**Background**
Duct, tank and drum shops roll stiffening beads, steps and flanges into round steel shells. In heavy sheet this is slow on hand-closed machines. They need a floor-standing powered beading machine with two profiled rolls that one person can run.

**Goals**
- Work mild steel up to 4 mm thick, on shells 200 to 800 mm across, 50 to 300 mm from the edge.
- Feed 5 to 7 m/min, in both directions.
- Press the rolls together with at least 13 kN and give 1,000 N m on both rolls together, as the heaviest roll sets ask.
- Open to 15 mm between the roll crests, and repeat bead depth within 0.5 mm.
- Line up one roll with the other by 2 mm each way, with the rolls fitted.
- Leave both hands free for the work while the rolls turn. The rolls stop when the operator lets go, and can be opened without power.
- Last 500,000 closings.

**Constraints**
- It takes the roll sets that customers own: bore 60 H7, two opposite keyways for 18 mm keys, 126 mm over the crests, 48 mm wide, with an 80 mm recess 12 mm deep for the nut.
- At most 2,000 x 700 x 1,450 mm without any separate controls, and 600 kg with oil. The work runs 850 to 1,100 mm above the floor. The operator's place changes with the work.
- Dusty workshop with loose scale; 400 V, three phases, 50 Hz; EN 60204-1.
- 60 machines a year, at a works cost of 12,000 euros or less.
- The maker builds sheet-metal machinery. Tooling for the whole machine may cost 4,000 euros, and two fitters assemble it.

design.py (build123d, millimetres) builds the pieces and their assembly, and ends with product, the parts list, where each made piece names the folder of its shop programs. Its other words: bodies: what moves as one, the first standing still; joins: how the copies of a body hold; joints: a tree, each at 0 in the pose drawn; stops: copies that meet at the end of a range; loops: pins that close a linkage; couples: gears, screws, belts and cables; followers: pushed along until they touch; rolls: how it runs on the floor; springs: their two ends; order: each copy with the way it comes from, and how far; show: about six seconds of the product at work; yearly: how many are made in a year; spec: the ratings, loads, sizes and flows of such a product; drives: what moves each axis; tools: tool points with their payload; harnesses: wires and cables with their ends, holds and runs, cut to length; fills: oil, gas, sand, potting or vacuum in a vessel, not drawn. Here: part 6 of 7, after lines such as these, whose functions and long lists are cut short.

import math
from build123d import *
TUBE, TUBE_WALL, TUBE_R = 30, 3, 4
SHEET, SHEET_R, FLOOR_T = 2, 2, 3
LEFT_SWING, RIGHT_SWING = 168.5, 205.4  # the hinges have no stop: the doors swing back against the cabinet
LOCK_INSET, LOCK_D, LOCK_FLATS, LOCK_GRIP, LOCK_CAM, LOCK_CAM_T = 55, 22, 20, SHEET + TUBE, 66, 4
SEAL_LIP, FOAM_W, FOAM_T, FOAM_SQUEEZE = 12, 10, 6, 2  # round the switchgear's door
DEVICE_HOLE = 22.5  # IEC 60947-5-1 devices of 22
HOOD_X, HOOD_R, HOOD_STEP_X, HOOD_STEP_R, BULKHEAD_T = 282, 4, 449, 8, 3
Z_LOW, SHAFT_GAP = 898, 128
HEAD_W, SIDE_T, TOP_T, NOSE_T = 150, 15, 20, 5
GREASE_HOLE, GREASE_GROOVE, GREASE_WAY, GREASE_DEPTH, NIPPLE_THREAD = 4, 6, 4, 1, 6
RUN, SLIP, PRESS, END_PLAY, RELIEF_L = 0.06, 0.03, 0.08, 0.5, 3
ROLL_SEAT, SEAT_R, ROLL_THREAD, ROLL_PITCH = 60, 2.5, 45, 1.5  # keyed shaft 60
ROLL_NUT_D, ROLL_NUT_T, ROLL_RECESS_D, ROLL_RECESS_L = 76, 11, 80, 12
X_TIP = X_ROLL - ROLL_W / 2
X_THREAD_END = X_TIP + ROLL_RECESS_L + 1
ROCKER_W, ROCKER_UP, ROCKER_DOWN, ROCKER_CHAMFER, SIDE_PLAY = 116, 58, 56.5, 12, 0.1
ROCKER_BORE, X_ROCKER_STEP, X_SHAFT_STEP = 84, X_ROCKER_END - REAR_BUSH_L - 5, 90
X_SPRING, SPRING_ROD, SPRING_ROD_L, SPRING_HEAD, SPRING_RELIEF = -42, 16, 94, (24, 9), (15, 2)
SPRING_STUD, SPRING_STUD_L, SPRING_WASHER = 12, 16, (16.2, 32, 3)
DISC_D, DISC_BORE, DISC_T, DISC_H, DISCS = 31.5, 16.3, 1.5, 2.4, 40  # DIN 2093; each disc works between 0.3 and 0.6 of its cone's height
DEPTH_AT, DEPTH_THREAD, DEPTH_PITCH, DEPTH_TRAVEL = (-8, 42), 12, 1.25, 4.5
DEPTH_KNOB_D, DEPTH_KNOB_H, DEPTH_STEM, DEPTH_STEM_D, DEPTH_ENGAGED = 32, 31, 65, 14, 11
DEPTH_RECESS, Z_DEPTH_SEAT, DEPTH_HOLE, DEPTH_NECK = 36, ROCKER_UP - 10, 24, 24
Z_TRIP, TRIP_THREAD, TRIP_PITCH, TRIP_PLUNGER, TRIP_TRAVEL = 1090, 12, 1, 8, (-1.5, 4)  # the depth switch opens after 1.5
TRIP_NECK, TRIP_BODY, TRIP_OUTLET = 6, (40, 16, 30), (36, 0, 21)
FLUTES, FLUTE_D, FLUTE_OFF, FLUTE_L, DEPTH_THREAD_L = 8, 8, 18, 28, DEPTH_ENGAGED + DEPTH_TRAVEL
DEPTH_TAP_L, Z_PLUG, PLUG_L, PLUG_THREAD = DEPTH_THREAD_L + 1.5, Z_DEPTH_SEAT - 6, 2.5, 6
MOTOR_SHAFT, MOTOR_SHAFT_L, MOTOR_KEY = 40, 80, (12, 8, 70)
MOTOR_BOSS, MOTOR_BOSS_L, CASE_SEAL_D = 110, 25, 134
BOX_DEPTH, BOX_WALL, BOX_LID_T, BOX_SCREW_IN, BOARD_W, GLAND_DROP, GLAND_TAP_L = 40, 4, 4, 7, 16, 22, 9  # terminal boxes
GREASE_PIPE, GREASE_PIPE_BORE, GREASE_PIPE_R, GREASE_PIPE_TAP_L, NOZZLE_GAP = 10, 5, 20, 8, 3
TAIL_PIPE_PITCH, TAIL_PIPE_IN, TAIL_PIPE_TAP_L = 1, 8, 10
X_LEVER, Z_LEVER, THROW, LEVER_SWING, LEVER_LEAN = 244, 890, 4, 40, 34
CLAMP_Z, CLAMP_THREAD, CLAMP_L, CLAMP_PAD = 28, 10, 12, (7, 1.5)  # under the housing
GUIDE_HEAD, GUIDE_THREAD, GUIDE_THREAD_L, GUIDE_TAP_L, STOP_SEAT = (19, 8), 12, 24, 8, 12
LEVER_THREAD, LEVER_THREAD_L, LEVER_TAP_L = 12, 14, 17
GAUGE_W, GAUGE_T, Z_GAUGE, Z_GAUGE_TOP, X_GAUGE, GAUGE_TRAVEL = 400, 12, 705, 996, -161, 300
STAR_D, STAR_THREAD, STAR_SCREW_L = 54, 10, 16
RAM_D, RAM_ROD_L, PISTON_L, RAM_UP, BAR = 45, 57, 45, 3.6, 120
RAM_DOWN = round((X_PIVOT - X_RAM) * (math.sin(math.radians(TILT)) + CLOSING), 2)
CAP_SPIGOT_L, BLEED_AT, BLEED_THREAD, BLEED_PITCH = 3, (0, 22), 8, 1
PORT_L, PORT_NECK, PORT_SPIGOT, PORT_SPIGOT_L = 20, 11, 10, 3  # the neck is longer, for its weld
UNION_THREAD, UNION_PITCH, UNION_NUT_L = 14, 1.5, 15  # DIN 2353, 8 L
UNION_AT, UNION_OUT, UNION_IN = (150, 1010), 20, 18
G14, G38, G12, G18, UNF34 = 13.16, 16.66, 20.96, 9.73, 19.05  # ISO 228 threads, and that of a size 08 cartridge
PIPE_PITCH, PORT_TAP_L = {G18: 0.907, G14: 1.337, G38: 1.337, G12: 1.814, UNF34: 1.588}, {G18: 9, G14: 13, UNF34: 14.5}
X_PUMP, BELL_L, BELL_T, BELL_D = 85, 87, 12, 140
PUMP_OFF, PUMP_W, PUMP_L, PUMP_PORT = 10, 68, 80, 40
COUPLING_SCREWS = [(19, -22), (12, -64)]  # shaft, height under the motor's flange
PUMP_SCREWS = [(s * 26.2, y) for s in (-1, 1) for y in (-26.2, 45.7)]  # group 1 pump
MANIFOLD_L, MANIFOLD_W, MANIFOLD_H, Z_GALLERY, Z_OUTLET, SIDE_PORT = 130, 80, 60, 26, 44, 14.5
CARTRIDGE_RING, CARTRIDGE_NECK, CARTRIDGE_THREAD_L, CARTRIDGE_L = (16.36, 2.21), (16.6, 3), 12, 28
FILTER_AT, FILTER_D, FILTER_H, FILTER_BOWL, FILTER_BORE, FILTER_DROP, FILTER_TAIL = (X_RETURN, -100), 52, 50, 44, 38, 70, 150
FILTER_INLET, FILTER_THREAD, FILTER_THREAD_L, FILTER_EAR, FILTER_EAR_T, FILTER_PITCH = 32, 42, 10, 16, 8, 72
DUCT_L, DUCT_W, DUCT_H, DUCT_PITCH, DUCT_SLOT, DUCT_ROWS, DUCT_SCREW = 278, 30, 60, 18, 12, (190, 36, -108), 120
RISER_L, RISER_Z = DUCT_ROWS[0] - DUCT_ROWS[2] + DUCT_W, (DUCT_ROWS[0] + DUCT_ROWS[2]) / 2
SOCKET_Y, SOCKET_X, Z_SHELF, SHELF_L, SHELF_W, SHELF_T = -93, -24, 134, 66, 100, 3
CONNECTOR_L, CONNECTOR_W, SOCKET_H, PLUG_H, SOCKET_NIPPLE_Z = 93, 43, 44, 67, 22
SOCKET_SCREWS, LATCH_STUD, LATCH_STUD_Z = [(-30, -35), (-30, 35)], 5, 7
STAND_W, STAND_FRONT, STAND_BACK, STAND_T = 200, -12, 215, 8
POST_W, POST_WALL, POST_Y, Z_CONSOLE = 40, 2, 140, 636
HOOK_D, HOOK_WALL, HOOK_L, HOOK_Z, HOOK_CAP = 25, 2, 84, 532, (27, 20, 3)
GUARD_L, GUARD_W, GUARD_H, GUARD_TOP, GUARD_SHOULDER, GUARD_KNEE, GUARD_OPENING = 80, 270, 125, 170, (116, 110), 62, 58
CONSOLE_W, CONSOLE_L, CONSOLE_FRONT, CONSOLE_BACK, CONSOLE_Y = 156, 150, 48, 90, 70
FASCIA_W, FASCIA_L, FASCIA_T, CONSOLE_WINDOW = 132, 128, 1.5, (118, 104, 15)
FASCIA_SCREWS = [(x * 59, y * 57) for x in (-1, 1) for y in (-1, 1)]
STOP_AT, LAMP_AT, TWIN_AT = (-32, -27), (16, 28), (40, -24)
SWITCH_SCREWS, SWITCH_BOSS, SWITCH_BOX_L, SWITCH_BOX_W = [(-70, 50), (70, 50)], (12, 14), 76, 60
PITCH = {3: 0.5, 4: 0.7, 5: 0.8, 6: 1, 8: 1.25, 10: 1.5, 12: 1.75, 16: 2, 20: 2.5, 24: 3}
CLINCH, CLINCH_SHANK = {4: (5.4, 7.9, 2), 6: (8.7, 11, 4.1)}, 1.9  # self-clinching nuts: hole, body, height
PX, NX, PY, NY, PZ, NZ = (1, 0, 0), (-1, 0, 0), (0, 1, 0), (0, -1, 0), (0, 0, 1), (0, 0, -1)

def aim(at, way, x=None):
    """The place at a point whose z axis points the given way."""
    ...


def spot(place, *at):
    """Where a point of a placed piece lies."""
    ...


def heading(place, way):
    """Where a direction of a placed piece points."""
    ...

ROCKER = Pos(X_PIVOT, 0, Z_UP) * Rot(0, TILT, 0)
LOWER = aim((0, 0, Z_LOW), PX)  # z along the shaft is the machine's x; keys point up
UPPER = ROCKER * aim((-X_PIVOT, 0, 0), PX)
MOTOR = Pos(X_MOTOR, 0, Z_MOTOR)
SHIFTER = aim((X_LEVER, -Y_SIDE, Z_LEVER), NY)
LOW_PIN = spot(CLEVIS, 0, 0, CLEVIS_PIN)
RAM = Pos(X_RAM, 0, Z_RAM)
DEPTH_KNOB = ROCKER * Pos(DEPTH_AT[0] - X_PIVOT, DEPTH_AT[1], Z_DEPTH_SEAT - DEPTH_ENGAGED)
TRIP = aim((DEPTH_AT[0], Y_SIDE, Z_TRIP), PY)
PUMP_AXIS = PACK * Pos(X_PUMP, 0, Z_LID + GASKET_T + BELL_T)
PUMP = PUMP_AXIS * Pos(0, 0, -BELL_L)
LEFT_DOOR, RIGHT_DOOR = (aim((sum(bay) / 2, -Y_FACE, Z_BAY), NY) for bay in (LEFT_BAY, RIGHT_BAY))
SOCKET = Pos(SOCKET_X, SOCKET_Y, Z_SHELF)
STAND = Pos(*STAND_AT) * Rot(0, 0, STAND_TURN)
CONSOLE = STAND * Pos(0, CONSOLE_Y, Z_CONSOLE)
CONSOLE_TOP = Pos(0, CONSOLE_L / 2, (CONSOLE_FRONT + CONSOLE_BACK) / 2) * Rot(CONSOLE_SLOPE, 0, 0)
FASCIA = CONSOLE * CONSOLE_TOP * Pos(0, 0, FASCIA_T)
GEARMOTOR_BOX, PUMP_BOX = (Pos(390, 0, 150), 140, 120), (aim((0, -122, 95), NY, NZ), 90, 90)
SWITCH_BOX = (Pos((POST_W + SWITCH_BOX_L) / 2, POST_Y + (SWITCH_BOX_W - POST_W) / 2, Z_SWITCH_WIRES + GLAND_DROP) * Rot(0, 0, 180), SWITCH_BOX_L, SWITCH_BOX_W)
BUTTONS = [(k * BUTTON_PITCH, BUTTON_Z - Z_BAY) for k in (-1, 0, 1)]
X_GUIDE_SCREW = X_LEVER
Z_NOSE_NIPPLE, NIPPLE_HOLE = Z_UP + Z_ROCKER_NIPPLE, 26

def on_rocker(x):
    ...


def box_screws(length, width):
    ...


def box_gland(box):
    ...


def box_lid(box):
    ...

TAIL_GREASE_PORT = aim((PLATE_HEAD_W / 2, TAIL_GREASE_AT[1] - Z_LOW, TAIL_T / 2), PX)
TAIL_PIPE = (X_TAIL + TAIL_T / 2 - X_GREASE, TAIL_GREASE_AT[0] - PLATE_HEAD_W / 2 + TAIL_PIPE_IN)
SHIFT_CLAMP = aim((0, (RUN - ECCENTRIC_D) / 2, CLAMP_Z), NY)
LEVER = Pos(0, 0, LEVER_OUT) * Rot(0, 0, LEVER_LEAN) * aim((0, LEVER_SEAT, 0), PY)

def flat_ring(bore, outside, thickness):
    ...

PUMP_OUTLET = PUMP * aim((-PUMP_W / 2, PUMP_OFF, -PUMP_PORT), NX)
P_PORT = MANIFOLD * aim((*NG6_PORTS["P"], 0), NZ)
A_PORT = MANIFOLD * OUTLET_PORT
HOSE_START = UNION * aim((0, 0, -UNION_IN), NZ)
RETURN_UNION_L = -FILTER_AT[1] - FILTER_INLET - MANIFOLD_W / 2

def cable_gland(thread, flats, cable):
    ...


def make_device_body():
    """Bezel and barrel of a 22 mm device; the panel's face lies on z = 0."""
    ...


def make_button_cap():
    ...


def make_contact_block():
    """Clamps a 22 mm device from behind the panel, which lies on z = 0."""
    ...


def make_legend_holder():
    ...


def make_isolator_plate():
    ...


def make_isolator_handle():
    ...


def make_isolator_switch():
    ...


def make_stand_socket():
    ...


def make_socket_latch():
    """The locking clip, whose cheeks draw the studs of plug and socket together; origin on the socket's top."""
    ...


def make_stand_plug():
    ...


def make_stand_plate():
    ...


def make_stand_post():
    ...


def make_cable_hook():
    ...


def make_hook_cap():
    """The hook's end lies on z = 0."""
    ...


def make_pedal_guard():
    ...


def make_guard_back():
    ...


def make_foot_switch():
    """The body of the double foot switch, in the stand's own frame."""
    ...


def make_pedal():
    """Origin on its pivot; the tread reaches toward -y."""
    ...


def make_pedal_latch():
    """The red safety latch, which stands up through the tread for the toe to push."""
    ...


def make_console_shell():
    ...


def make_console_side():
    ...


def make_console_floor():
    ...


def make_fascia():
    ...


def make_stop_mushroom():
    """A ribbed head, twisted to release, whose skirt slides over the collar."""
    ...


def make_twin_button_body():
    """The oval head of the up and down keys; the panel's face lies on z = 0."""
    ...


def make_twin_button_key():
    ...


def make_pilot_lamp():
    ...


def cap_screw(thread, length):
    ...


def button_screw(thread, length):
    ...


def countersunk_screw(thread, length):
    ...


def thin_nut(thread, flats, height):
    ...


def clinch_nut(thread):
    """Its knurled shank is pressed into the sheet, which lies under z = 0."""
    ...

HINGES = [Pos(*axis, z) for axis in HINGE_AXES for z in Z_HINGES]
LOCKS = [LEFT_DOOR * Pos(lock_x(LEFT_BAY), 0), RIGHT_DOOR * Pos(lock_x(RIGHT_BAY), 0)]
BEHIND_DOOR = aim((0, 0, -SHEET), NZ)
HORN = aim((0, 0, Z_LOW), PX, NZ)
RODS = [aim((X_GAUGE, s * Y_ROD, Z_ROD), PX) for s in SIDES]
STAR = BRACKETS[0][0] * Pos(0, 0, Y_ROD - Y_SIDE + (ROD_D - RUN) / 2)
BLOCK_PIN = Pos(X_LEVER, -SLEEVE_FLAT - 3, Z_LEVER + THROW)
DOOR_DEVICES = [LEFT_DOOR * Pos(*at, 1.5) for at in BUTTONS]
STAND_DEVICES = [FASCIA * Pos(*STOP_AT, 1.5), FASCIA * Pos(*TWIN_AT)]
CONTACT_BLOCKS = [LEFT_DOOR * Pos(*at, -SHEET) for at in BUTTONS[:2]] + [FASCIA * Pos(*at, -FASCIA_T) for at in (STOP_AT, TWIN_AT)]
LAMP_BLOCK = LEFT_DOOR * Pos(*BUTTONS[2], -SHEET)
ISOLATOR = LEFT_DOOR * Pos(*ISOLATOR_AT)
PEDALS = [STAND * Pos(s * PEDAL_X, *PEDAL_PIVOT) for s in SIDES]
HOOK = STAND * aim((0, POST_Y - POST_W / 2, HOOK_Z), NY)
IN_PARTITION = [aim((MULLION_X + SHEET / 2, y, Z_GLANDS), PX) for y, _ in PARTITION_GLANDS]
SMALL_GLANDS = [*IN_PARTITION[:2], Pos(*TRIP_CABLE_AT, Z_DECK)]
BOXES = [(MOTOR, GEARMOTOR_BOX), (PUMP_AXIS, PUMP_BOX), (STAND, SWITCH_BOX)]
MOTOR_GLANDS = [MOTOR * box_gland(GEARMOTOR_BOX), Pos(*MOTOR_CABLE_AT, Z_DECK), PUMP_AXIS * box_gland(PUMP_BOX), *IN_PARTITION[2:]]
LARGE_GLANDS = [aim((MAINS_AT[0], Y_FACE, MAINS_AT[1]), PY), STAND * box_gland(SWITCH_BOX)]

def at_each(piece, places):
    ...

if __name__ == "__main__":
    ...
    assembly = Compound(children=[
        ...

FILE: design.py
        *at_each(make_legend_holder(), [LEFT_DOOR * Pos(*at) for at in BUTTONS]),  # Legend holder
        DOOR_DEVICES[0] * make_device_body(),  # Start button body-1
        DOOR_DEVICES[0] * make_button_cap(),  # Start button-1
        DOOR_DEVICES[1] * make_device_body(),  # Stop button body-1
        DOOR_DEVICES[1] * make_button_cap(),  # Stop button-1
        DOOR_DEVICES[2] * make_device_body(),  # Power lamp body-1
        DOOR_DEVICES[2] * Pos(0, 0, -4) * make_button_cap(),  # Power lamp lens-1
        CONTACT_BLOCKS[0] * make_contact_block(),  # Start contact block-1
        CONTACT_BLOCKS[1] * make_contact_block(),  # Stop contact block-1
        LAMP_BLOCK * make_contact_block(),  # Lamp block-1
        ISOLATOR * make_isolator_plate(),  # Isolator plate-1
        ISOLATOR * make_isolator_handle(),  # Isolator handle-1
        ISOLATOR * Pos(0, 0, -SHEET) * make_isolator_switch(),  # Isolator switch-1
        *at_each(cable_gland(12, 15, 5.7), SMALL_GLANDS),  # Small gland
        *at_each(cable_gland(16, 19, 8), MOTOR_GLANDS),  # Motor gland
        *at_each(cable_gland(20, 24, 10.2), LARGE_GLANDS),  # Large gland
        *at_each(thin_nut(12, 15, 4), [gland * BEHIND_DOOR for gland in IN_PARTITION[:2]]),  # Small gland nut
        *at_each(thin_nut(16, 19, 4), [gland * BEHIND_DOOR for gland in IN_PARTITION[2:]]),  # Motor gland nut
        *at_each(thin_nut(20, 24, 4), [LARGE_GLANDS[0] * BEHIND_DOOR, aim((TUBE_R + SHEET, SOCKET_Y, Z_SHELF + SOCKET_NIPPLE_Z), PX)]),  # Large gland nut
        SOCKET * make_stand_socket(),  # Stand socket-1
        SOCKET * Pos(0, 0, SOCKET_H) * make_socket_latch(),  # Socket latch-1
        SOCKET * Pos(0, 0, SOCKET_H) * make_stand_plug(),  # Stand plug-1
        *at_each(cap_screw(5, 16), [SOCKET * Pos(*at, 4) for at in SOCKET_SCREWS]),  # Socket screw
        # Control stand
        STAND * make_stand_plate(),  # Stand plate-1
        STAND * Pos(0, POST_Y, STAND_T) * make_stand_post(),  # Stand post-1
        HOOK * make_cable_hook(),  # Cable hook-1
        HOOK * Pos(0, 0, HOOK_L) * make_hook_cap(),  # Hook cap-1
        STAND * make_pedal_guard(),  # Pedal guard-1
        STAND * aim((0, GUARD_L, 0), NY) * make_guard_back(),  # Guard back-1
        STAND * make_foot_switch(),  # Foot switch-1
        *at_each(make_pedal(), PEDALS),  # Pedal
        *at_each(make_pedal_latch(), PEDALS),  # Pedal latch
        *at_each(countersunk_screw(5, 20), [STAND * aim((*at, 0), NZ) for at in SWITCH_SCREWS]),  # Foot switch screw
        STAND * SWITCH_BOX[0] * box_lid(SWITCH_BOX),  # Switch box lid-1
        *at_each(cap_screw(4, 12), [unit * mouth * Pos(*at, BOX_LID_T) for unit, (mouth, *sizes) in BOXES for at in box_screws(*sizes)]),  # Box lid screw
        CONSOLE * Pos(0, CONSOLE_L / 2, 0) * make_console_floor(),  # Console floor-1
        CONSOLE * make_console_shell(),  # Console shell-1
        *at_each(make_console_side(), [CONSOLE * aim((x, 0, 0), PX, PY) for x in (-CONSOLE_W / 2, CONSOLE_W / 2 - SHEET)]),  # Console side
        *at_each(clinch_nut(4), [CONSOLE * CONSOLE_TOP * aim((*at, -SHEET), NZ) for at in FASCIA_SCREWS]),  # Fascia nut
        FASCIA * make_fascia(),  # Fascia-1
        *at_each(button_screw(4, 8), [FASCIA * Pos(*at) for at in FASCIA_SCREWS]),  # Fascia screw
        FASCIA * Pos(*STOP_AT) * flat_ring(DEVICE_HOLE, 52, 1.5),  # Emergency stop disc-1
        STAND_DEVICES[0] * make_device_body(),  # Emergency stop body-1
        STAND_DEVICES[0] * make_stop_mushroom(),  # Emergency stop button-1
        CONTACT_BLOCKS[2] * make_contact_block(),  # Emergency contact block-1
        STAND_DEVICES[1] * make_twin_button_body(),  # Twin button body-1
        *at_each(make_twin_button_key(), [STAND_DEVICES[1] * Rot(0, 0, turn) for turn in (0, 180)]),  # Twin button key
        CONTACT_BLOCKS[3] * make_contact_block(),  # Twin contact block-1
        FASCIA * Pos(*LAMP_AT) * make_pilot_lamp(),  # Pilot lamp-1
        FASCIA * Pos(*LAMP_AT) * aim((0, 0, -FASCIA_T), NZ) * thin_nut(10, 13, 3),  # Pilot lamp nut-1
    ])


# ---------------------------------------------------------------- product

GREY, DARK, YELLOW, BLACK = "#bdc5ba paint", "#323642 paint", "#d9820a paint", "#1c1e20 paint"
BRIGHT, BLACKENED, ZINC, BLACK_PLASTIC, GREY_PLASTIC = "polished steel", "blackened steel", "zinc steel", "black plastic", "light grey plastic"
S235, S355, DC01, C45, CRMO, BRONZE = "mild steel S235", "structural steel S355", "steel DC01", "steel C45", "alloy steel 42CrMo4", "bronze CuSn12"  # the 42CrMo4 is bought quenched and tempered to 30 HRC


def copies(piece, last, first=1):
    return [f"{piece}-{k}" for k in range(first, last + 1)]


def one(*pieces, number=1):
    return [f"{piece}-{number}" for piece in pieces]


def thread(male, diameter, pitch, start, end):
    start, end = ((0, 0, v) if isinstance(v, (int, float)) else v for v in (start, end))
    return {"male": male, "d": diameter, "pitch": pitch, "from": start, "to": end}


def tapped(place, diameter, pitch, depth):
    return thread(False, diameter, pitch, spot(place, 0, 0, 0), spot(place, 0, 0, -depth))


def made(material, finish, *pieces, **more):
    return {piece: {"folder": piece.lower().replace(" ", "_"), "material": material, "finish": finish, **more} for piece in pieces}


def standard(name, *pieces, **more):
    return {piece: {"bought": name, **more} for piece in pieces}


def bought(piece, name, finish, material, grams, *threads, **more):
    return {piece: {"bought": name, "finish": finish, "material": material, "grams": grams, **({"threads": threads} if threads else {}), **more}}


def joined(how, piece, *others):
    return [[piece, other, how] for other in others]


def put(names, way=None, travel=None, **more):
    return {"put": [names] if isinstance(names, str) else names, **({"from": way, "travel": travel} if way else {}), **more}


def group(name, *steps):
    return {"group": name, "steps": steps}


GEARMOTOR = "helical geared motor 2.2 kW 400 V 32 rpm 630 N m, foot mounted, output bearings reinforced for 15 kN, with 28 N m spring-set brake and rectifier"
PUMP_MOTOR, GEAR_PUMP = "motor IEC 80 B5 0.75 kW 400 V 1400 rpm", "gear pump group 1, 1.6 cm3, 210 bar"
FOOT_SWITCH, LOCK = "double foot switch 24 V with sprung pedals and safety latches", "quarter-turn cabinet lock, double bit"
START, STOP, LAMP = "push button 22 mm green, spring return, two make contacts", "push button 22 mm red, spring return", "pilot lamp 22 mm 24 V clear"
EMERGENCY, TWIN, ISOLATOR_HANDLE = "emergency stop 22 mm, latching mushroom 40, two break contacts", "twin push button 22 mm, up and down, spring return", "isolator handle with detent, lockable, red on yellow"
STAR_KNOB, M6_NIPPLE, SOCKET_NAME = "star knob 54 M10x16 with brass pad", "grease nipple DIN 71412 M6", "heavy-duty socket 10 poles and earth in a surface housing"
DEPTH_SWITCH = "limit switch M12x1, ball plunger with spring return, snap-action break contact 24 V 3 A"
RETURN_FILTER = "tank-top return filter G1/4 with bypass and clogging indicator"
WELD_STUD = "weld stud M6x16"
M22, M22_COLLAR = thread(True, 22, 1, 0, -20), thread(False, 22, 1, 0, -20)
CARTRIDGE_THREAD = thread(True, UNF34, PIPE_PITCH[UNF34], -CARTRIDGE_NECK[1], -CARTRIDGE_THREAD_L)


def pipe_stud(size, length):
    return thread(True, size, PIPE_PITCH[size], 0, -length)


def box_threads(box, gland):
    mouth, *sizes = box
    return [tapped(box_gland(box), gland, 1.5, GLAND_TAP_L), *[tapped(mouth * Pos(*at), 4, PITCH[4], 12) for at in box_screws(*sizes)]]


def far_stud(first, last):
    return thread(True, G14, PIPE_PITCH[G14], spot(first.inverse() * last, 0, 0, 0), spot(first.inverse() * last, 0, 0, -11))

PIECES = {
    **made(S235, GREY, "Foot", "Corner post", "Long rail", "Cross rail", "Mullion", "Head bar", "Deck", "Left floor", "Right floor", "Panel bar", "Side kerb", "End kerb"),
    **made(S235, GREY, "Long hood strip", "Short hood strip", "Motor stool", "Door stop", "Socket shelf", "Front bracket", "Rear bracket"),
    **made(DC01, GREY, "Left end panel", "Right end panel", "Partition", "Front panel", "Back panel", "Seal frame"),
    **made(DC01, DARK, "Left door", "Right door", "Hood", "Hood back", "Hood front", "Gear case half", "Gear pan end", "Gear cover end"),
    **made(S235, DARK, "Rod guard", "Case bar"),
    **made(S355, GREY, "Head foot", "Saddle plate", "Horn bridge", "Top plate", "Nose plate", "Gusset", "Cylinder flange", "Cylinder tube", "Cylinder cap"),
    **made(S355, GREY, "Near side plate"),
    **made(S355, "steel", "Way"),
    **made(S355, GREY, "Far side plate", threads=[thread(False, TRIP_THREAD, TRIP_PITCH, (DEPTH_AT[0], Z_TRIP - Z_LOW, 0), (DEPTH_AT[0], Z_TRIP - Z_LOW, SIDE_T)), thread(False, GUIDE_THREAD, PITCH[GUIDE_THREAD], (X_GUIDE_SCREW, 0, 0), (X_GUIDE_SCREW, 0, SIDE_T))]),
    **made(S355, GREY, "Horn"),
    **made("cast iron GJL-300", "cast iron", "Rocker", threads=[tapped(Pos(on_rocker(X_SPRING), 0, ROCKER_UP), SPRING_STUD, PITCH[SPRING_STUD], ROCKER_UP - ROCKER_BORE / 2), tapped(Pos(on_rocker(DEPTH_AT[0]), DEPTH_AT[1], Z_DEPTH_SEAT), DEPTH_THREAD, DEPTH_PITCH, DEPTH_TAP_L)]),
    **made(S355, GREY, "Port nipple", threads=[thread(True, UNION_THREAD, UNION_PITCH, PORT_NECK + 1, PORT_L)]),
    **made(CRMO, BRIGHT, "Lower shaft", "Upper shaft", threads=[thread(True, ROLL_THREAD, ROLL_PITCH, X_TIP, X_THREAD_END - RELIEF_L)]),
    **made(CRMO, BLACKENED, "Link", "Clevis"),
    **made(BRONZE, "bronze", "Horn bush", "Front bush", "Rear bush", "Pivot bush", "Wear pad", "Thrust sleeve", "Rod gland"),
    **made(DC01, "steel", "Motor shim"),
    **made("tool steel O1", "#3a2c22 steel", "Bead roll", "Groove roll"),
    **made(C45, BLACKENED, "Thrust collar", "Roll spacer", "Wheel spacer", "Slide block", "End washer", "Spring seat", "Eccentric housing"),
    **made("case-hardening steel 16MnCr5", BLACKENED, "Shaft gear", "Drive wheel", "Pinion"),
    **made("case-hardening steel 16MnCr5", "steel", "Link pin"),
    **made(C45, BLACKENED, "Roll nut", threads=[thread(False, ROLL_THREAD, ROLL_PITCH, 0, ROLL_NUT_T)]),
    **made(CRMO, BLACKENED, "Pivot bolt"),
    **made(C45, BLACKENED, "Spring rod", threads=[thread(True, SPRING_STUD, PITCH[SPRING_STUD], -SPRING_ROD_L - RELIEF_L, -SPRING_ROD_L - SPRING_STUD_L)]),
    **made(C45, BLACKENED, "Depth knob", threads=[thread(True, DEPTH_THREAD, DEPTH_PITCH, 0, DEPTH_THREAD_L - RELIEF_L)]),
    **made(C45, BLACKENED, "Eccentric", threads=[tapped(LEVER, LEVER_THREAD, PITCH[LEVER_THREAD], LEVER_TAP_L)]),
    **made(CRMO, BLACKENED, "Shift lever", threads=[thread(True, LEVER_THREAD, PITCH[LEVER_THREAD], -RELIEF_L, -LEVER_THREAD_L)]),
    **made(C45, BLACKENED, "Guide screw", threads=[thread(True, GUIDE_THREAD, PITCH[GUIDE_THREAD], -RELIEF_L, -GUIDE_THREAD_L)]),
    **made("PA6 cast", "white plastic", "Friction plug"),
    **made(S355, "#181716 paint", "Gauge plate"),
    **made(C45, BRIGHT, "Guide rod"),
    **made(C45, "chrome", "Ram"),
    **made(S235, ZINC, "Cylinder pipe"),
    **made(S235, DARK, "Tank shell", "Tank end", "Tank rim", "Tank lid", "Tank socket"),
    **made(S235, "steel", "Baffle"),
    **made("rubber NBR", "black rubber", "Tank gasket", "Bell gasket", "Manifold gasket", "Filter gasket"),
    **made("aluminium 6061-T6", "aluminium", "Manifold"),
    **made("galvanised steel DX51D", ZINC, "Mounting plate"),
    **made(S235, BLACK, "Stand plate", "Stand post", "Cable hook"),
    **made(DC01, YELLOW, "Pedal guard", "Guard back", "Console floor", "Console shell", "Console side"),
    **made("aluminium 5052-H32", "#1c4cb0 paint", "Fascia"),
    **made(C45, BLACKENED, "Spring washer"),
    **made(S235, GREY, "Bearing pedestal"),
    **made(S235, GREY, "Bearing plate", threads=[tapped(TAIL_GREASE_PORT, GREASE_PIPE, TAIL_PIPE_PITCH, TAIL_PIPE_TAP_L)]),
    **made(BRONZE, "bronze", "Tail bush"),
    **made(DC01, DARK, "Gear pan front"),
    **made(S235, DARK, "Gear grease pipe", "Wheel grease pipe"),
    **made(S235, ZINC, "Tail grease pipe", threads=[thread(True, GREASE_PIPE, TAIL_PIPE_PITCH, (TAIL_PIPE[1] - TAIL_PIPE_TAP_L, 0, TAIL_PIPE[0]), (TAIL_PIPE[1], 0, TAIL_PIPE[0]))]),
    **standard("ISO4017 M16x45", "Head bolt", finish=GREY),
    **standard("ISO7089 M16", "Head washer", finish=GREY),
    **standard("ISO7089 M16", "Motor washer", "Bearing plate washer"),
    **standard("ISO4017 M16x40", "Bearing plate bolt"),
    **standard("ISO4017 M16x70", "Wheel bolt, thread lock"),
    **standard("ISO4017 M16x35", "End bolt, thread lock"),
    **standard("ISO4017 M16x60", "Motor bolt"),
    **standard("ISO4017 M10x45", "Bell bolt"),
    **standard("ISO4762 M8x70", "Manifold bolt"),
    **standard("ISO4762 M6x20", "Filter screw"),
    **standard("ISO4017 M8x16", "Tank bolt"),
    **standard("ISO4017 M6x16", "Lid bolt"),
    **standard("ISO4017 M6x12", "Earth bolt"),
    **bought("Earth washer", "toothed lock washer DIN 6798 A 6.4", ZINC, "spring steel", 0.4),
    **bought("Switchgear lock washer", "toothed lock washer DIN 6798 A 4.3", ZINC, "spring steel", 0.2),
    **bought("Earth lug", "ring terminal DIN 46234 6 x 2.5", "tin", "copper", 1),
    **standard("ISO4032 M10", "Bell nut"),
    **standard("ISO4032 M6", "Handle nut", "Door earth nut", "Frame earth nut"),
    **standard("ISO4762 M10x20", "Bracket screw", finish=GREY),
    **standard("ISO4762 M10x30", "Flange screw", finish=BLACKENED),
    **standard("ISO4762 M6x20", "Handle screw", finish=ZINC),
    **standard("ISO4762 M6x20", "Housing screw", finish=BLACKENED),
    **standard("ISO4762 M6x25", "Pump screw"),
    **standard("ISO4762 M5x110", "Valve screw"),
    **standard("ISO4762 M5x16", "Socket screw", finish=BLACKENED),
    **standard("ISO4762 M4x12", "Box lid screw"),
    **standard("ISO7380 M8x16", "Rod stop screw"),
    **standard("ISO7380 M6x16", "Nose screw", finish=BLACKENED),
    **standard("ISO7380 M6x12", "Door knob screw", "Hood front screw", "Mounting plate screw", "Lever stop screw", "Cam screw"),
    **standard("ISO7380 M5x8", "Hood screw", "Gear case screw", finish=ZINC),
    **standard("ISO7380 M4x8", "Switchgear screw"),
    **standard("ISO7380 M4x8", "Fascia screw", finish=BLACKENED),
    **standard("ISO7380 M10x20", "Gauge screw", finish=BLACKENED),
    **standard("ISO10642 M6x16", "Pad screw, thread lock"),
    **standard("ISO10642 M5x20", "Foot switch screw"),
    **standard("ISO4026 M6x6", "Plug screw"),
    **standard("ISO4026 M6x12", "Pivot screw, thread lock"),
    **standard("ISO4026 M5x10", "Coupling screw"),
    **standard("ISO2338 12x20", "Head dowel"),
    **standard("ISO2338 12x35", "Bearing plate dowel"),
    **standard("ISO2338 10x40", "Motor dowel"),
    **standard("ORING 9.25x1.78", "Valve O-ring", "Nose O-ring"),
    **standard("ORING 16.36x2.21", "Cartridge O-ring"),
    **bought("Depth switch", DEPTH_SWITCH, BLACK_PLASTIC, "PBT-GF30", 60, thread(True, TRIP_THREAD, TRIP_PITCH, -SIDE_T, TRIP_NECK)),
    **bought("Depth switch plunger", DEPTH_SWITCH, "stainless steel", "stainless steel 420", 10),
    **bought("Depth switch nut", "lock nut M12x1", ZINC, S235, 4, thread(False, TRIP_THREAD, TRIP_PITCH, 0, 4)),
    **bought("Clevis dowel", "spring pin ISO 8752 6 x 12", BLACKENED, "spring steel", 2),
    **bought("Rod bush", "wrapped bush 18 x 20 x 20, PTFE lined", "bronze", DC01, 9),
    **bought("Link bush", "wrapped bush 16 x 18 x 20, PTFE lined", "bronze", DC01, 8),
    **bought("Shaft seal", "shaft seal DIN 3760 A 80 x 100 x 10", "black rubber", "rubber NBR", 45),
    **bought("Bleed plug", "taper plug DIN 906 M8x1", GREY, S235, 2, thread(True, BLEED_THREAD, BLEED_PITCH, 0, -8)),
    **bought("Floor weld nut", "weld nut DIN 929 M8", GREY, S235, 6, thread(False, 8, PITCH[8], 0, 6.5)),
    **bought("Stool weld nut", "weld nut DIN 929 M16", GREY, S235, 29, thread(False, 16, PITCH[16], 0, 13)),
    **bought("Fascia nut", "self-clinching nut M4, knurled", ZINC, C45, 1, thread(False, 4, PITCH[4], -CLINCH_SHANK, CLINCH[4][2])),
    **bought("Earth bolt nut", "self-clinching nut M6, knurled", ZINC, C45, 3, thread(False, 6, PITCH[6], -CLINCH_SHANK, CLINCH[6][2])),
    **bought("Door earth stud", WELD_STUD, "copper", S235, 4, thread(True, 6, 1, 1, 16)),
    **bought("Frame earth stud", WELD_STUD, "copper", S235, 4, thread(True, 6, 1, 1, 16)),
    **bought("Hinge pin", "weld-on lift-off hinge 12 x 62, pin half", GREY, S235, 42),
    **bought("Hinge socket", "weld-on lift-off hinge 12 x 62, socket half", DARK, S235, 30),
    **bought("Lock body", LOCK, "chrome", "zinc", 50, M22),
    **bought("Door seal", "self-adhesive EPDM foam strip 10 x 6", "black rubber", "foam", 15),
    **bought("Lock insert", LOCK, "chrome", "zinc", 25, tapped(aim((0, 0, -LOCK_GRIP), NZ), 6, 1, 10)),
    **bought("Lock cam", "cam 66 for a quarter-turn lock, square hole 8", ZINC, S235, 42),
    **bought("Lock nut", "lock nut M22x1", ZINC, S235, 10, thread(False, 22, 1, 0, 5)),
    **bought("Door knob", "ball knob 25 M6", BLACK_PLASTIC, "bakelite", 13, thread(False, 6, 1, 0, 13)),
    **bought("Hood handle", "bridge handle 133, holes at 112", "#222326 plastic", "PA6-GF30", 60),
    **bought("Key tie", "cable tie 3.6", "white plastic", "PA6", 1, flexible=True),
    **bought("Key ring", "key ring 23", "chrome", "spring steel", 1),
    **bought("Door key", "double-bit cabinet key", "chrome", "zinc", 11),
    **bought("Lifting eye", "eye bolt DIN 580 M20", ZINC, C45, 450, thread(True, 20, PITCH[20], 0, -30)),
    **bought("Horn grease nipple", "flush grease nipple DIN 3405 M6", BLACKENED, S235, 2, thread(True, 6, 1, 0, -6)),
    **bought("Pivot grease nipple", "grease nipple DIN 71412 M10x1", ZINC, S235, 8, thread(True, 10, 1, 0, -5.5)),
    **bought("Rocker grease nipple", M6_NIPPLE, ZINC, S235, 4, thread(True, NIPPLE_THREAD, 1, 0, -5.5)),
    **bought("Sleeve grease nipple", M6_NIPPLE, ZINC, S235, 4, thread(True, NIPPLE_THREAD, 1, 0, -5.5)),
    **bought("Gear grease nipple", M6_NIPPLE, ZINC, S235, 4, thread(True, NIPPLE_THREAD, 1, 0, -5.5)),
    **bought("Return spring", f"disc spring stack {DISCS} x DIN 2093 {DISC_D} x {DISC_BORE} x {DISC_T}, free length {DISCS * DISC_H:g}, 1800 N as fitted", BLACKENED, "spring steel", 269),
    **bought("Friction disc spring", "ball bearing disc spring 39.6 x 25.5 x 0.5, free height 1.3, 110 N as fitted", BLACKENED, "spring steel", 3),
    **bought("Shift clamp screw", "set screw M10x12 with brass pad", BLACKENED, C45, 7, thread(True, CLAMP_THREAD, PITCH[CLAMP_THREAD], CLAMP_PAD[1], CLAMP_PAD[1] + CLAMP_L)),
    **bought("Circlip", "circlip DIN 471 24", BLACKENED, "spring steel", 2, flexible=True),
    **bought("Roll key", "parallel key DIN 6885 AB 18x11x45", "steel", C45, 67),
    **bought("Gear key", "parallel key DIN 6885 AB 18x11x45", "steel", C45, 67),
    **bought("Wheel key", "parallel key DIN 6885 A 18x11x160", "steel", C45, 242),
    **bought("Pinion key", "parallel key DIN 6885 A 12x8x70", "steel", C45, 51),
    **bought("Gearmotor case", GEARMOTOR, "#5b7083 paint", "cast iron", 66200, *box_threads(GEARMOTOR_BOX, 16)),
    **bought("Gear case seal", f"self-adhesive NBR foam ring {MOTOR_BOSS} x {CASE_SEAL_D} x {FOAM_T}", "black rubber", "foam", 4),
    **bought("Gearmotor box lid", "lid 140 x 120 for a terminal box", "#5b7083 paint", "aluminium A380", 180),
    **bought("Gearmotor shaft", GEARMOTOR, "steel", C45, 1600, thread(False, 16, PITCH[16], MOTOR_SHAFT_L, MOTOR_SHAFT_L - 36)),
    **bought("Rod stop", "large washer 8.4 x 25 x 2", ZINC, S235, 7),
    **bought("Star knob", STAR_KNOB, BLACK_PLASTIC, "bakelite", 85, thread(True, 10, PITCH[10], 1, STAR_SCREW_L)),
    **bought("Star knob cap", STAR_KNOB, "#33343a steel", "ABS", 5),
    **bought("Piston seal", "piston U-seal 60 x 50 x 7", "#2a63c4 rubber", "rubber PU", 6),
    **bought("Guide ring", "guide tape 9.7 x 1.5 for a 60 bore", "#6b4a2c plastic", "PTFE", 6, flexible=True),
    **bought("Union nut", "union nut with cutting ring DIN 2353 8 L", ZINC, S235, 16, thread(False, UNION_THREAD, UNION_PITCH, -8, 0)),
    **bought("Bulkhead union", "bulkhead union DIN 2353 8 L", ZINC, S235, 45, thread(True, UNION_THREAD, UNION_PITCH, 0, UNION_OUT), thread(True, UNION_THREAD, UNION_PITCH, -UNION_IN, -BULKHEAD_T - 6)),
    **bought("Union lock nut", "lock nut M14x1.5", ZINC, S235, 8, thread(False, UNION_THREAD, UNION_PITCH, 0, 6)),
    **bought("Cylinder hose", "hydraulic hose 1SC DN6 225 bar, 8 L swivel nut to G1/4 stud", "black rubber", "rubber NBR", 330, thread(False, UNION_THREAD, UNION_PITCH, -8, 0), far_stud(HOSE_START, A_PORT), flexible=True),
    **bought("Pump hose", "hydraulic hose 1SC DN6 225 bar, G1/4 swivel studs at both ends", "black rubber", "rubber NBR", 150, pipe_stud(G14, 11), far_stud(PUMP_OUTLET, P_PORT), flexible=True),
    **bought("Level glass", "oil level glass G1/2", "brass", "brass C360", 40, pipe_stud(G12, 10)),
    **bought("Drain plug", "magnetic drain plug G1/2", ZINC, S235, 70, pipe_stud(G12, 12)),
    **bought("Filler breather", "filler breather G1/2 with air filter", BLACK_PLASTIC, "PA6-GF30", 35, pipe_stud(G12, 12)),
    **bought("Bell housing", "bell housing IEC 80 B5 to group 1 pump", "aluminium", "aluminium A380", 1300, *[tapped(aim((*at, -BELL_L), NZ), 6, 1, 11) for at in PUMP_SCREWS]),
    **bought("Pump motor case", PUMP_MOTOR, "#5b7083 paint", "aluminium A380", 9700, *box_threads(PUMP_BOX, 16)),
    **bought("Pump box lid", "lid 90 x 90 for a terminal box", "#5b7083 paint", "aluminium A380", 85),
    **bought("Pump motor shaft", PUMP_MOTOR, "steel", C45, 190),
    **bought("Coupling", "jaw coupling 19, keyed bores 19 and 12", "aluminium", "aluminium 6061-T6", 180, *[tapped(aim((0, -20, z), NY), 5, PITCH[5], 20 - d / 2) for d, z in COUPLING_SCREWS]),
    **bought("Pump body", GEAR_PUMP, "aluminium", "aluminium 6061-T6", 990, tapped(aim((PUMP_W / 2, PUMP_OFF, -PUMP_PORT), PX), G38, PIPE_PITCH[G38], 13), tapped(PUMP.inverse() * PUMP_OUTLET, G14, PIPE_PITCH[G14], 13)),
    **bought("Pump shaft", GEAR_PUMP, "steel", C45, 60),
    **bought("Strainer", "suction strainer G3/8, 90 micron", ZINC, "stainless steel 304", 120, pipe_stud(G38, 11)),
    **bought("Return filter", RETURN_FILTER, "aluminium", "aluminium A380", 260, tapped(aim((0, FILTER_INLET, Z_GALLERY), PY), G14, PIPE_PITCH[G14], 13), tapped(Pos(0, 0, FILTER_H), FILTER_THREAD, 2, FILTER_THREAD_L + 1)),
    **bought("Filter cap", RETURN_FILTER, BLACK_PLASTIC, "PA6-GF30", 40, thread(True, FILTER_THREAD, 2, 0, -FILTER_THREAD_L)),
    **bought("Filter element", "filter element 30 x 110, 10 micron", ZINC, "stainless steel 304", 45),
    **bought("Return union", "adjustable double stud union G1/4", ZINC, S235, 70, pipe_stud(G14, 11), thread(True, G14, PIPE_PITCH[G14], RETURN_UNION_L, RETURN_UNION_L + 11)),
    **bought("Shock valve", "poppet relief cartridge 08, leak-free, set to 140 bar", ZINC, C45, 150, CARTRIDGE_THREAD),
    **bought("Dump valve", "needle valve cartridge 08 with hand knob, leak-free", ZINC, C45, 180, CARTRIDGE_THREAD),
    **bought("Relief valve", "relief cartridge 08, set to 120 bar", ZINC, C45, 150, CARTRIDGE_THREAD),
    **bought("Pressure gauge", "pressure gauge 40, 250 bar, G1/4", "stainless steel", "stainless steel 304", 90, pipe_stud(G14, 11)),
    **bought("Gallery plug", "socket sealing plug G1/8, flush, with sealant", ZINC, S235, 4, pipe_stud(G18, 8)),
    **bought("Pilot check valve", "sandwich pilot-operated check valve NG6, in A", BLACKENED, "cast iron", 950),
    **bought("Throttle valve", "sandwich throttle check valve NG6, in A", BLACKENED, "cast iron", 950),
    **bought("Solenoid valve", "4/3 solenoid valve NG6, open centre, 24 V 30 W, with rectifying plugs", "#2c3e63 paint", "cast iron", 2000),  # at rest the pump runs free, and B vents the check valve's pilot
    **bought("DIN rail", "top-hat rail 35 x 7.5 x 276", ZINC, DC01, 95),
    **bought("Wire duct", f"slotted wire duct {DUCT_W} x {DUCT_H} x {DUCT_L}", GREY_PLASTIC, "PVC", 65),
    **bought("Riser duct", f"slotted wire duct {DUCT_W} x {DUCT_H} x {RISER_L}", GREY_PLASTIC, "PVC", 75),
    **bought("Duct cover", f"snap-on duct cover {DUCT_W} x {DUCT_L}", GREY_PLASTIC, "PVC", 23, flexible=True),
    **bought("Riser cover", f"snap-on duct cover {DUCT_W} x {RISER_L}", GREY_PLASTIC, "PVC", 27, flexible=True),
    **bought("End clamp", "end clamp for a top-hat rail, rail clip", "dark grey plastic", "PA6 V0", 9),
    **bought("Transformer", "control transformer 400 V to 24 V 100 VA", "#4a4f55 paint", "electrical steel M400-50A", 2000),
    **bought("Circuit breaker", "circuit breaker 3 poles C10 400 V, rail clip", "white plastic", "PA6 V0", 350),
    **bought("Fuse holder", "fuse holder 3 poles with fuses 10 x 38, 1 A, 1 A and 4 A, rail clip", "white plastic", "PA6 V0", 195),
    **bought("Safety relay", "two-channel safety relay 24 V with start and feedback circuit, rail clip", "yellow plastic", "PC V0", 190),
    **bought("Contactor", "contactor 4 kW 400 V, coil 24 V, one make and two mirror break contacts, rail clip", "dark grey plastic", "PA6 V0", 320),
    **bought("Reversing interlock", "mechanical interlock 9 wide, rail clip", GREY_PLASTIC, "PA6 V0", 25),
    **bought("Overload relay", "overload relay 1.6 to 6.3 A, rail clip", "dark grey plastic", "PA6 V0", 170),
    **bought("Power terminals", "terminal block 3 poles and earth, 2.5 mm2, rail clip", GREY_PLASTIC, "PA6 V0", 42),
    **bought("Stand terminals", "terminal block 10 poles and earth, 2.5 mm2, rail clip", GREY_PLASTIC, "PA6 V0", 96),
    **bought("Valve terminals", "terminal block 6 poles and 2 earths, 2.5 mm2, rail clip", GREY_PLASTIC, "PA6 V0", 82),
    **bought("Tie mount", "self-adhesive cable tie mount 28 x 28", BLACK_PLASTIC, "PA6", 2),
    **bought("Nipple cover", f"blanking plug for a {NIPPLE_HOLE} hole", "black rubber", "rubber NBR", 4),
    **bought("Hook cap", "push-on cap for 25 tube", BLACK_PLASTIC, "rubber EPDM", 6),
    **bought("Hose grommet", "grommet 12 in a 30 hole, 8 thick", "black rubber", "rubber NBR", 12),
    **bought("Legend holder", "legend holder 22 mm", "#c9cbc8 plastic", "ABS", 2),
    **bought("Start button body", START, "chrome", "zinc", 35, M22),
    **bought("Start button", START, "#2fa85a plastic", "PC", 2),
    **bought("Stop button body", STOP, "chrome", "zinc", 35, M22),
    **bought("Stop button", STOP, "#a81d20 plastic", "PC", 2),
    **bought("Power lamp body", LAMP, "chrome", "zinc", 35, M22),
    **bought("Power lamp lens", LAMP, "#77787c plastic", "PC", 2),
    **bought("Start contact block", START, BLACK_PLASTIC, "PA6 V0", 30, M22_COLLAR),
    **bought("Stop contact block", STOP, BLACK_PLASTIC, "PA6 V0", 30, M22_COLLAR),
    **bought("Emergency contact block", EMERGENCY, BLACK_PLASTIC, "PA6 V0", 30, M22_COLLAR),
    **bought("Twin contact block", TWIN, BLACK_PLASTIC, "PA6 V0", 36, M22_COLLAR),
    **bought("Lamp block", LAMP, BLACK_PLASTIC, "PA6 V0", 30, M22_COLLAR),
    **bought("Isolator plate", ISOLATOR_HANDLE, "#e0a915 plastic", "PC V0", 35, M22),
    **bought("Isolator handle", ISOLATOR_HANDLE, "#c5301e plastic", "PC V0", 30),
    **bought("Isolator switch", "main switch 3 poles 25 A 400 V, door mounting", "dark grey plastic", "PA6 V0", 150, M22_COLLAR),
    **bought("Small gland", "cable gland M12x1.5", GREY_PLASTIC, "PA6", 4, thread(True, 12, 1.5, 0, -8)),
    **bought("Motor gland", "cable gland M16x1.5", GREY_PLASTIC, "PA6", 7, thread(True, 16, 1.5, 0, -8)),
    **bought("Large gland", "cable gland M20x1.5", GREY_PLASTIC, "PA6", 11, thread(True, 20, 1.5, 0, -8)),
    **bought("Small gland nut", "gland lock nut M12x1.5", GREY_PLASTIC, "PA6", 1, thread(False, 12, 1.5, 0, 4)),
    **bought("Motor gland nut", "gland lock nut M16x1.5", GREY_PLASTIC, "PA6", 1, thread(False, 16, 1.5, 0, 4)),
    **bought("Large gland nut", "gland lock nut M20x1.5", GREY_PLASTIC, "PA6", 1, thread(False, 20, 1.5, 0, 4)),
    **bought("Stand socket", SOCKET_NAME, "#8d949c paint", "aluminium A380", 260, thread(True, 20, 1.5, (TUBE_R - SOCKET_X, 0, SOCKET_NIPPLE_Z), (TUBE_R - SOCKET_X + 10, 0, SOCKET_NIPPLE_Z))),
    **bought("Socket latch", "spring locking clip for a heavy-duty housing, 10 poles", "#5d6366 steel", "spring steel", 35),
    **bought("Stand plug", "heavy-duty plug 10 poles and earth in a hood with side gland", "#8d949c paint", "aluminium A380", 230),
    **bought("Foot switch", FOOT_SWITCH, BLACK_PLASTIC, "PA6-GF30", 600, *[tapped(aim((*at, STAND_T), NZ), 5, PITCH[5], SWITCH_BOSS[1]) for at in SWITCH_SCREWS], *box_threads(SWITCH_BOX, 20)),
    **bought("Switch box lid", "lid 76 x 60 for a terminal box", BLACK_PLASTIC, "PA6-GF30", 24),
    **bought("Pedal", FOOT_SWITCH, BLACK_PLASTIC, "PA6-GF30", 90),
    **bought("Pedal latch", FOOT_SWITCH, "#c4200f plastic", "PA6", 12),
    **bought("Emergency stop disc", "yellow backing disc 52 for an emergency stop", "#dcc638 plastic", "PVC", 4),
    **bought("Emergency stop body", EMERGENCY, "#e8c23a plastic", "PA6 V0", 20, M22),
    **bought("Emergency stop button", EMERGENCY, "#c9261c plastic", "PC", 20),
    **bought("Twin button body", TWIN, BLACK_PLASTIC, "PA6 V0", 24, M22),
    **bought("Twin button key", TWIN, "#2b2d30 plastic", "PC", 3),
    **bought("Pilot lamp", "pilot lamp 10 mm 24 V", "chrome", "brass C360", 10, thread(True, 10, 0.75, 0, -12)),
    **bought("Pilot lamp nut", "panel nut M10x0.75", ZINC, "brass C360", 2, thread(False, 10, 0.75, 0, 3)),
}

SPINNING = ("Roll spacer", "Roll nut", "Shaft gear", "End washer")
BODIES = {
    "frame": one("Deck"),
    "rocker": one("Rocker", "Front bush", "Rear bush", "Rocker grease nipple", "Spring rod", "Spring washer", "Friction plug", "Plug screw", "Clevis", "Clevis dowel", "Link pin") + copies("Pivot bush", 2) + copies("Wear pad", 2) + copies("Pad screw, thread lock", 4),
    "upper shaft": one("Upper shaft", "Thrust collar", "Bead roll", "End bolt, thread lock") + one(*SPINNING, number=2) + copies("Roll key", 4, 3) + copies("Gear key", 2),
    "thrust sleeve": one("Thrust sleeve"),
    "slide block": one("Slide block"),
    "lower shaft": one("Lower shaft", "Groove roll", "Wheel spacer", "Drive wheel", "Wheel bolt, thread lock", *SPINNING) + copies("Roll key", 2) + copies("Wheel key", 2),
    "pinion": one("Gearmotor shaft", "Pinion key", "Pinion") + ["End washer-3", "End bolt, thread lock-2"],
    "ram": one("Ram", "Piston seal", "Guide ring") + ["Link pin-2"],
    "link": one("Link") + copies("Link bush", 2),
    "depth knob": one("Depth knob"),
    "switch plunger": one("Depth switch plunger"),
    "lever": one("Eccentric", "Shift lever", "Circlip"),
    "clamp screw": one("Shift clamp screw"),
    "gauge": one("Gauge plate") + [name for piece in ("Guide rod", "Gauge screw", "Rod stop", "Rod stop screw") for name in copies(piece, 2)],
    "star knob": one("Star knob", "Star knob cap"),
    "pump rotor": one("Pump motor shaft", "Coupling", "Pump shaft") + copies("Coupling screw", 2),
    "left door": one("Left door", "Lock body", "Lock nut", "Door earth stud", "Door earth nut", "Start button body", "Stop button body", "Power lamp body", "Power lamp lens", "Isolator plate", "Isolator switch") + one("Earth washer", "Earth lug", number=2) + copies("Hinge socket", 2) + copies("Legend holder", 3) + one("Start contact block", "Stop contact block", "Lamp block") + copies("Tie mount", 3, 2),
    "right door": one("Right door", "Door knob", "Door knob screw") + one("Lock body", "Lock nut", number=2) + copies("Hinge socket", 4, 3),
    "left cam": one("Lock insert", "Lock cam", "Cam screw"),
    "right cam": one("Lock insert", "Lock cam", "Cam screw", number=2),
    "isolator handle": one("Isolator handle"),
    "start button": one("Start button"),
    "stop button": one("Stop button"),
    "left pedal": one("Pedal", "Pedal latch"),
    "right pedal": one("Pedal", "Pedal latch", number=2),
    "emergency button": one("Emergency stop button"),
    "up key": one("Twin button key"),
    "down key": one("Twin button key", number=2),
}

REVERSER = ["Contactor-1", "Reversing interlock-1", "Contactor-2"]
RAIL_DEVICES = [
    one("Circuit breaker", "Fuse holder", "Safety relay"),
    REVERSER + ["Contactor-3"] + copies("Overload relay", 2),
    copies("Power terminals", 3) + one("Stand terminals", "Valve terminals") + copies("End clamp", 10),
]

# MIG fillet and stitch welds throughout; the earth studs are stud welded
JOINS = [
    *[join for k, side in enumerate(one("Near side plate", "Far side plate"), 1) for join in joined("weld", side, "Head foot-1", *copies("Saddle plate", 2), "Horn bridge-1", "Top plate-1", f"Gusset-{k}", f"Way-{k}")],
    *joined("weld", "Head foot-1", *copies("Gusset", 2), *copies("Saddle plate", 2)),
    *joined("weld", "Horn-1", *copies("Saddle plate", 2), "Horn bridge-1"),
    *joined("weld", "Cylinder tube-1", "Cylinder flange-1", "Cylinder cap-1", "Port nipple-1"),
    *joined("weld", "Tank shell-1", *copies("Tank end", 2), "Baffle-1", "Tank rim-1", *copies("Tank socket", 2)),
    *joined("weld", "Tank rim-1", *copies("Tank end", 2)),
    *joined("weld", "Tank lid-1", "Tank socket-3"),
    *joined("weld", "Stand post-1", "Stand plate-1", "Cable hook-1", "Console floor-1"),
    *joined("weld", "Guard back-1", "Stand plate-1", "Pedal guard-1"),
    *joined("weld", "Console shell-1", "Console floor-1", *copies("Console side", 2)),
    *joined("weld", "Foot-1", "Corner post-1", "Corner post-2", "Cross rail-1"),
    *joined("weld", "Foot-2", "Corner post-3", "Corner post-4", "Cross rail-3"),
    *[join for k in range(1, 5) for join in joined("weld", f"Long rail-{k}", f"Corner post-{2 - k % 2}", f"Corner post-{4 - k % 2}", f"Mullion-{2 - k % 2}")],
    *joined("weld", "Cross rail-1", "Corner post-1", "Corner post-2"),
    *joined("weld", "Cross rail-2", "Long rail-1", "Long rail-2"),
    *joined("weld", "Cross rail-3", "Corner post-3", "Corner post-4"),
    *joined("weld", "Cross rail-4", "Long rail-3", "Long rail-4"),
    *joined("weld", "Cross rail-5", "Corner post-3", "Corner post-4"),
    *joined("weld", "Cross rail-6", "Long rail-3", "Long rail-4"),
    *joined("weld", "Deck-1", *copies("Long rail", 4, 3), *copies("Cross rail", 6, 4), *copies("Head bar", 2), *copies("Side kerb", 2), "End kerb-1", *copies("Short hood strip", 2), "Motor stool-1", "Bearing pedestal-1"),
    *joined("weld", "Left floor-1", "Long rail-1", "Long rail-2"),
    *joined("weld", "Right floor-1", "Long rail-1", "Long rail-2", *copies("Floor weld nut", 4)),
    *joined("weld", "Left end panel-1", "Corner post-1", "Corner post-2", "Socket shelf-1", *copies("Panel bar", 2)),
    *joined("weld", "Right end panel-1", "Corner post-3", "Corner post-4"),
    *joined("weld", "Partition-1", "Mullion-1", "Mullion-2", *copies("Panel bar", 2), "Frame earth stud-1"),
    *joined("weld", "Front panel-1", "Corner post-1", "Corner post-3", "Mullion-1", "Long rail-1", "Long rail-3", "Side kerb-1"),
    *joined("weld", "Back panel-1", "Corner post-2", "Corner post-4", "Mullion-2", "Long rail-2", "Long rail-4", "Side kerb-2"),
    *[join for k in (1, 2) for join in joined("weld", f"Side kerb-{k}", f"Long hood strip-{k}", "End kerb-1")],
    *joined("weld", "Motor stool-1", "Bearing pedestal-1", *copies("Stool weld nut", 4)),
    *joined("weld", "Seal frame-1", "Corner post-1", "Mullion-1", "Long rail-1", "Long rail-3"),
    *joined("weld", "Mullion-1", "Door stop-1"),
    *joined("weld", "Front panel-1", *copies("Hinge pin", 4)),
    *joined("weld", "Left door-1", *copies("Hinge socket", 2), "Door earth stud-1"),
    *joined("weld", "Right door-1", *copies("Hinge socket", 4, 3)),
    *joined("weld", "Hood-1", "Hood back-1"),
    *joined("weld", "Hood front-1", *copies("Rod guard", 2), *copies("Case bar", 2), "Gear grease pipe-1", "Wheel grease pipe-1"),
    *joined("weld", "Gear case half-1", "Gear pan end-1", "Gear pan front-1"),  # both seams are welded tight
    *joined("weld", "Gear case half-2", "Gear cover end-1"),
    *joined("press", "Horn-1", "Horn bush-1", "Shaft seal-1"),
    *joined("press", "Far side plate-1", "Nipple cover-1"),
    *joined("press", "Console shell-1", *copies("Fascia nut", 4)),  # the sheet flows into a clinch nut's undercut
    *joined("press", "Mounting plate-1", "Earth bolt nut-1"),
    *joined("press", "Head foot-1", *copies("Head dowel", 2)),
    *joined("press", "Gearmotor case-1", *copies("Motor dowel", 2)),
    *joined("press", "Bearing plate-1", "Tail bush-1", *copies("Bearing plate dowel", 2)),
    *joined("press", "Link-1", *copies("Link bush", 2)),
    *joined("press", "Rocker-1", "Front bush-1", "Rear bush-1", *copies("Pivot bush", 2)),
    *joined("press", "Clevis-1", "Link pin-1", "Clevis dowel-1"),
    ["Clevis-1", "Rocker-1", "rests"],
    *joined("press", "Pinion-1", "Gearmotor shaft-1"),
    *[join for k, bracket in enumerate(copies("Front bracket", 2) + copies("Rear bracket", 2), 1) for join in joined("press", bracket, *copies("Rod bush", 2 * k, 2 * k - 1))],
    *joined("press", "Ram-1", "Link pin-2"),
    *joined("press", "Cable hook-1", "Hook cap-1"),
    *joined("crimp", "Cylinder pipe-1", *copies("Union nut", 2)),
    *[join for k, row in enumerate(RAIL_DEVICES, 1) for join in joined("clamp", f"DIN rail-{k}", *row)],
    ["Deck-1", "Tie mount-1", "glue"],
    ["Seal frame-1", "Door seal-1", "glue"],
    ["Gearmotor case-1", "Gear case seal-1", "glue"],
    *[[f"Wire duct-{k}", f"Duct cover-{k}", "snap"] for k in (1, 2, 3)],
    ["Riser duct-1", "Riser cover-1", "snap"],
    ["Left end panel-1", "Tie mount-4", "glue"],
    ["Rear bracket-2", "Tie mount-7", "glue"],
    ["Far side plate-1", "Tie mount-8", "glue"],
    *joined("glue", "Stand post-1", *copies("Tie mount", 6, 5)),
    *joined("glue", "Left door-1", *copies("Tie mount", 3, 2)),
    *joined("clamp", "Socket latch-1", "Stand plug-1", "Stand socket-1"),
    *joined("tie", "Key tie-1", "Hood handle-1", "Key ring-1"),  # each tie is looped through its ring, which swings
    *joined("tie", "Key tie-2", "Cable hook-1", "Key ring-2"),
    *[[f"Key ring-{k}", f"Door key-{k}", "linked"] for k in (1, 2)],
]


def joint(name, kind, on, moves, place, axis=PZ, **more):
    return {"name": name, "type": kind, "on": on, "moves": moves, "at": spot(place, 0, 0, 0), "axis": heading(place, axis), **more}


JOINTS = [
    joint("ram", "slide", "frame", "ram", RAM, NZ, range=[-RAM_UP, RAM_DOWN]),
    joint("rocker", "hinge", "frame", "rocker", ROCKER, NY),
    joint("link", "hinge", "rocker", "link", Pos(*LOW_PIN), PY),
    joint("upper roll", "hinge", "rocker", "upper shaft", UPPER),
    joint("shift clamp", "screw", "frame", "clamp screw", SHIFTER * SHIFT_CLAMP, pitch=PITCH[CLAMP_THREAD], range=[0, 6 * 360], comes_out=True),
    joint("shift lever", "hinge", "frame", "lever", SHIFTER, range=[-LEVER_SWING, LEVER_SWING], after={"shift clamp": 180}, holds_by=["Shift clamp screw-1", "Eccentric-1"]),
    joint("shift", "slide", "frame", "thrust sleeve", HORN * Pos(0, 0, X_LEVER)),
    joint("slide block", "slide", "thrust sleeve", "slide block", BLOCK_PIN),
    joint("rolls", "hinge", "thrust sleeve", "lower shaft", LOWER),
    joint("pinion", "hinge", "frame", "pinion", MOTOR, PX),

    joint("depth knob", "screw", "rocker", "depth knob", DEPTH_KNOB, NZ, pitch=DEPTH_PITCH, range=[360 * end / DEPTH_PITCH for end in (-DEPTH_ENGAGED, DEPTH_TRAVEL)], holds_by=["Friction plug-1", "Depth knob-1"], comes_out=True),
    joint("depth switch", "slide", "frame", "switch plunger", TRIP, range=list(TRIP_TRAVEL)),
    joint("gauge clamp", "screw", "frame", "star knob", STAR, pitch=PITCH[STAR_THREAD], range=[0, 6 * 360], comes_out=True),
    joint("gauge", "slide", "frame", "gauge", RODS[0], NZ, range=[0, GAUGE_TRAVEL], after={"gauge clamp": 180}, holds_by=["Star knob-1", "Guide rod-1"]),
    joint("pump", "hinge", "frame", "pump rotor", PUMP_AXIS),
    joint("left door", "hinge", "frame", "left door", HINGES[0], range=[0, LEFT_SWING], lifts_off=True, holds_by="hand"),
    joint("right door", "hinge", "frame", "right door", HINGES[2], range=[0, RIGHT_SWING], lifts_off=True, holds_by="hand"),
    joint("left lock", "hinge", "left door", "left cam", LOCKS[0], NZ, range=[0, 90], holds_by=["Lock insert-1", "Lock body-1"]),
    joint("right lock", "hinge", "right door", "right cam", LOCKS[1], NZ, range=[0, 90], holds_by=["Lock insert-2", "Lock body-2"]),
    joint("isolator", "hinge", "left door", "isolator handle", ISOLATOR, range=[0, 90], holds_by=["Isolator handle-1", "Isolator plate-1"]),
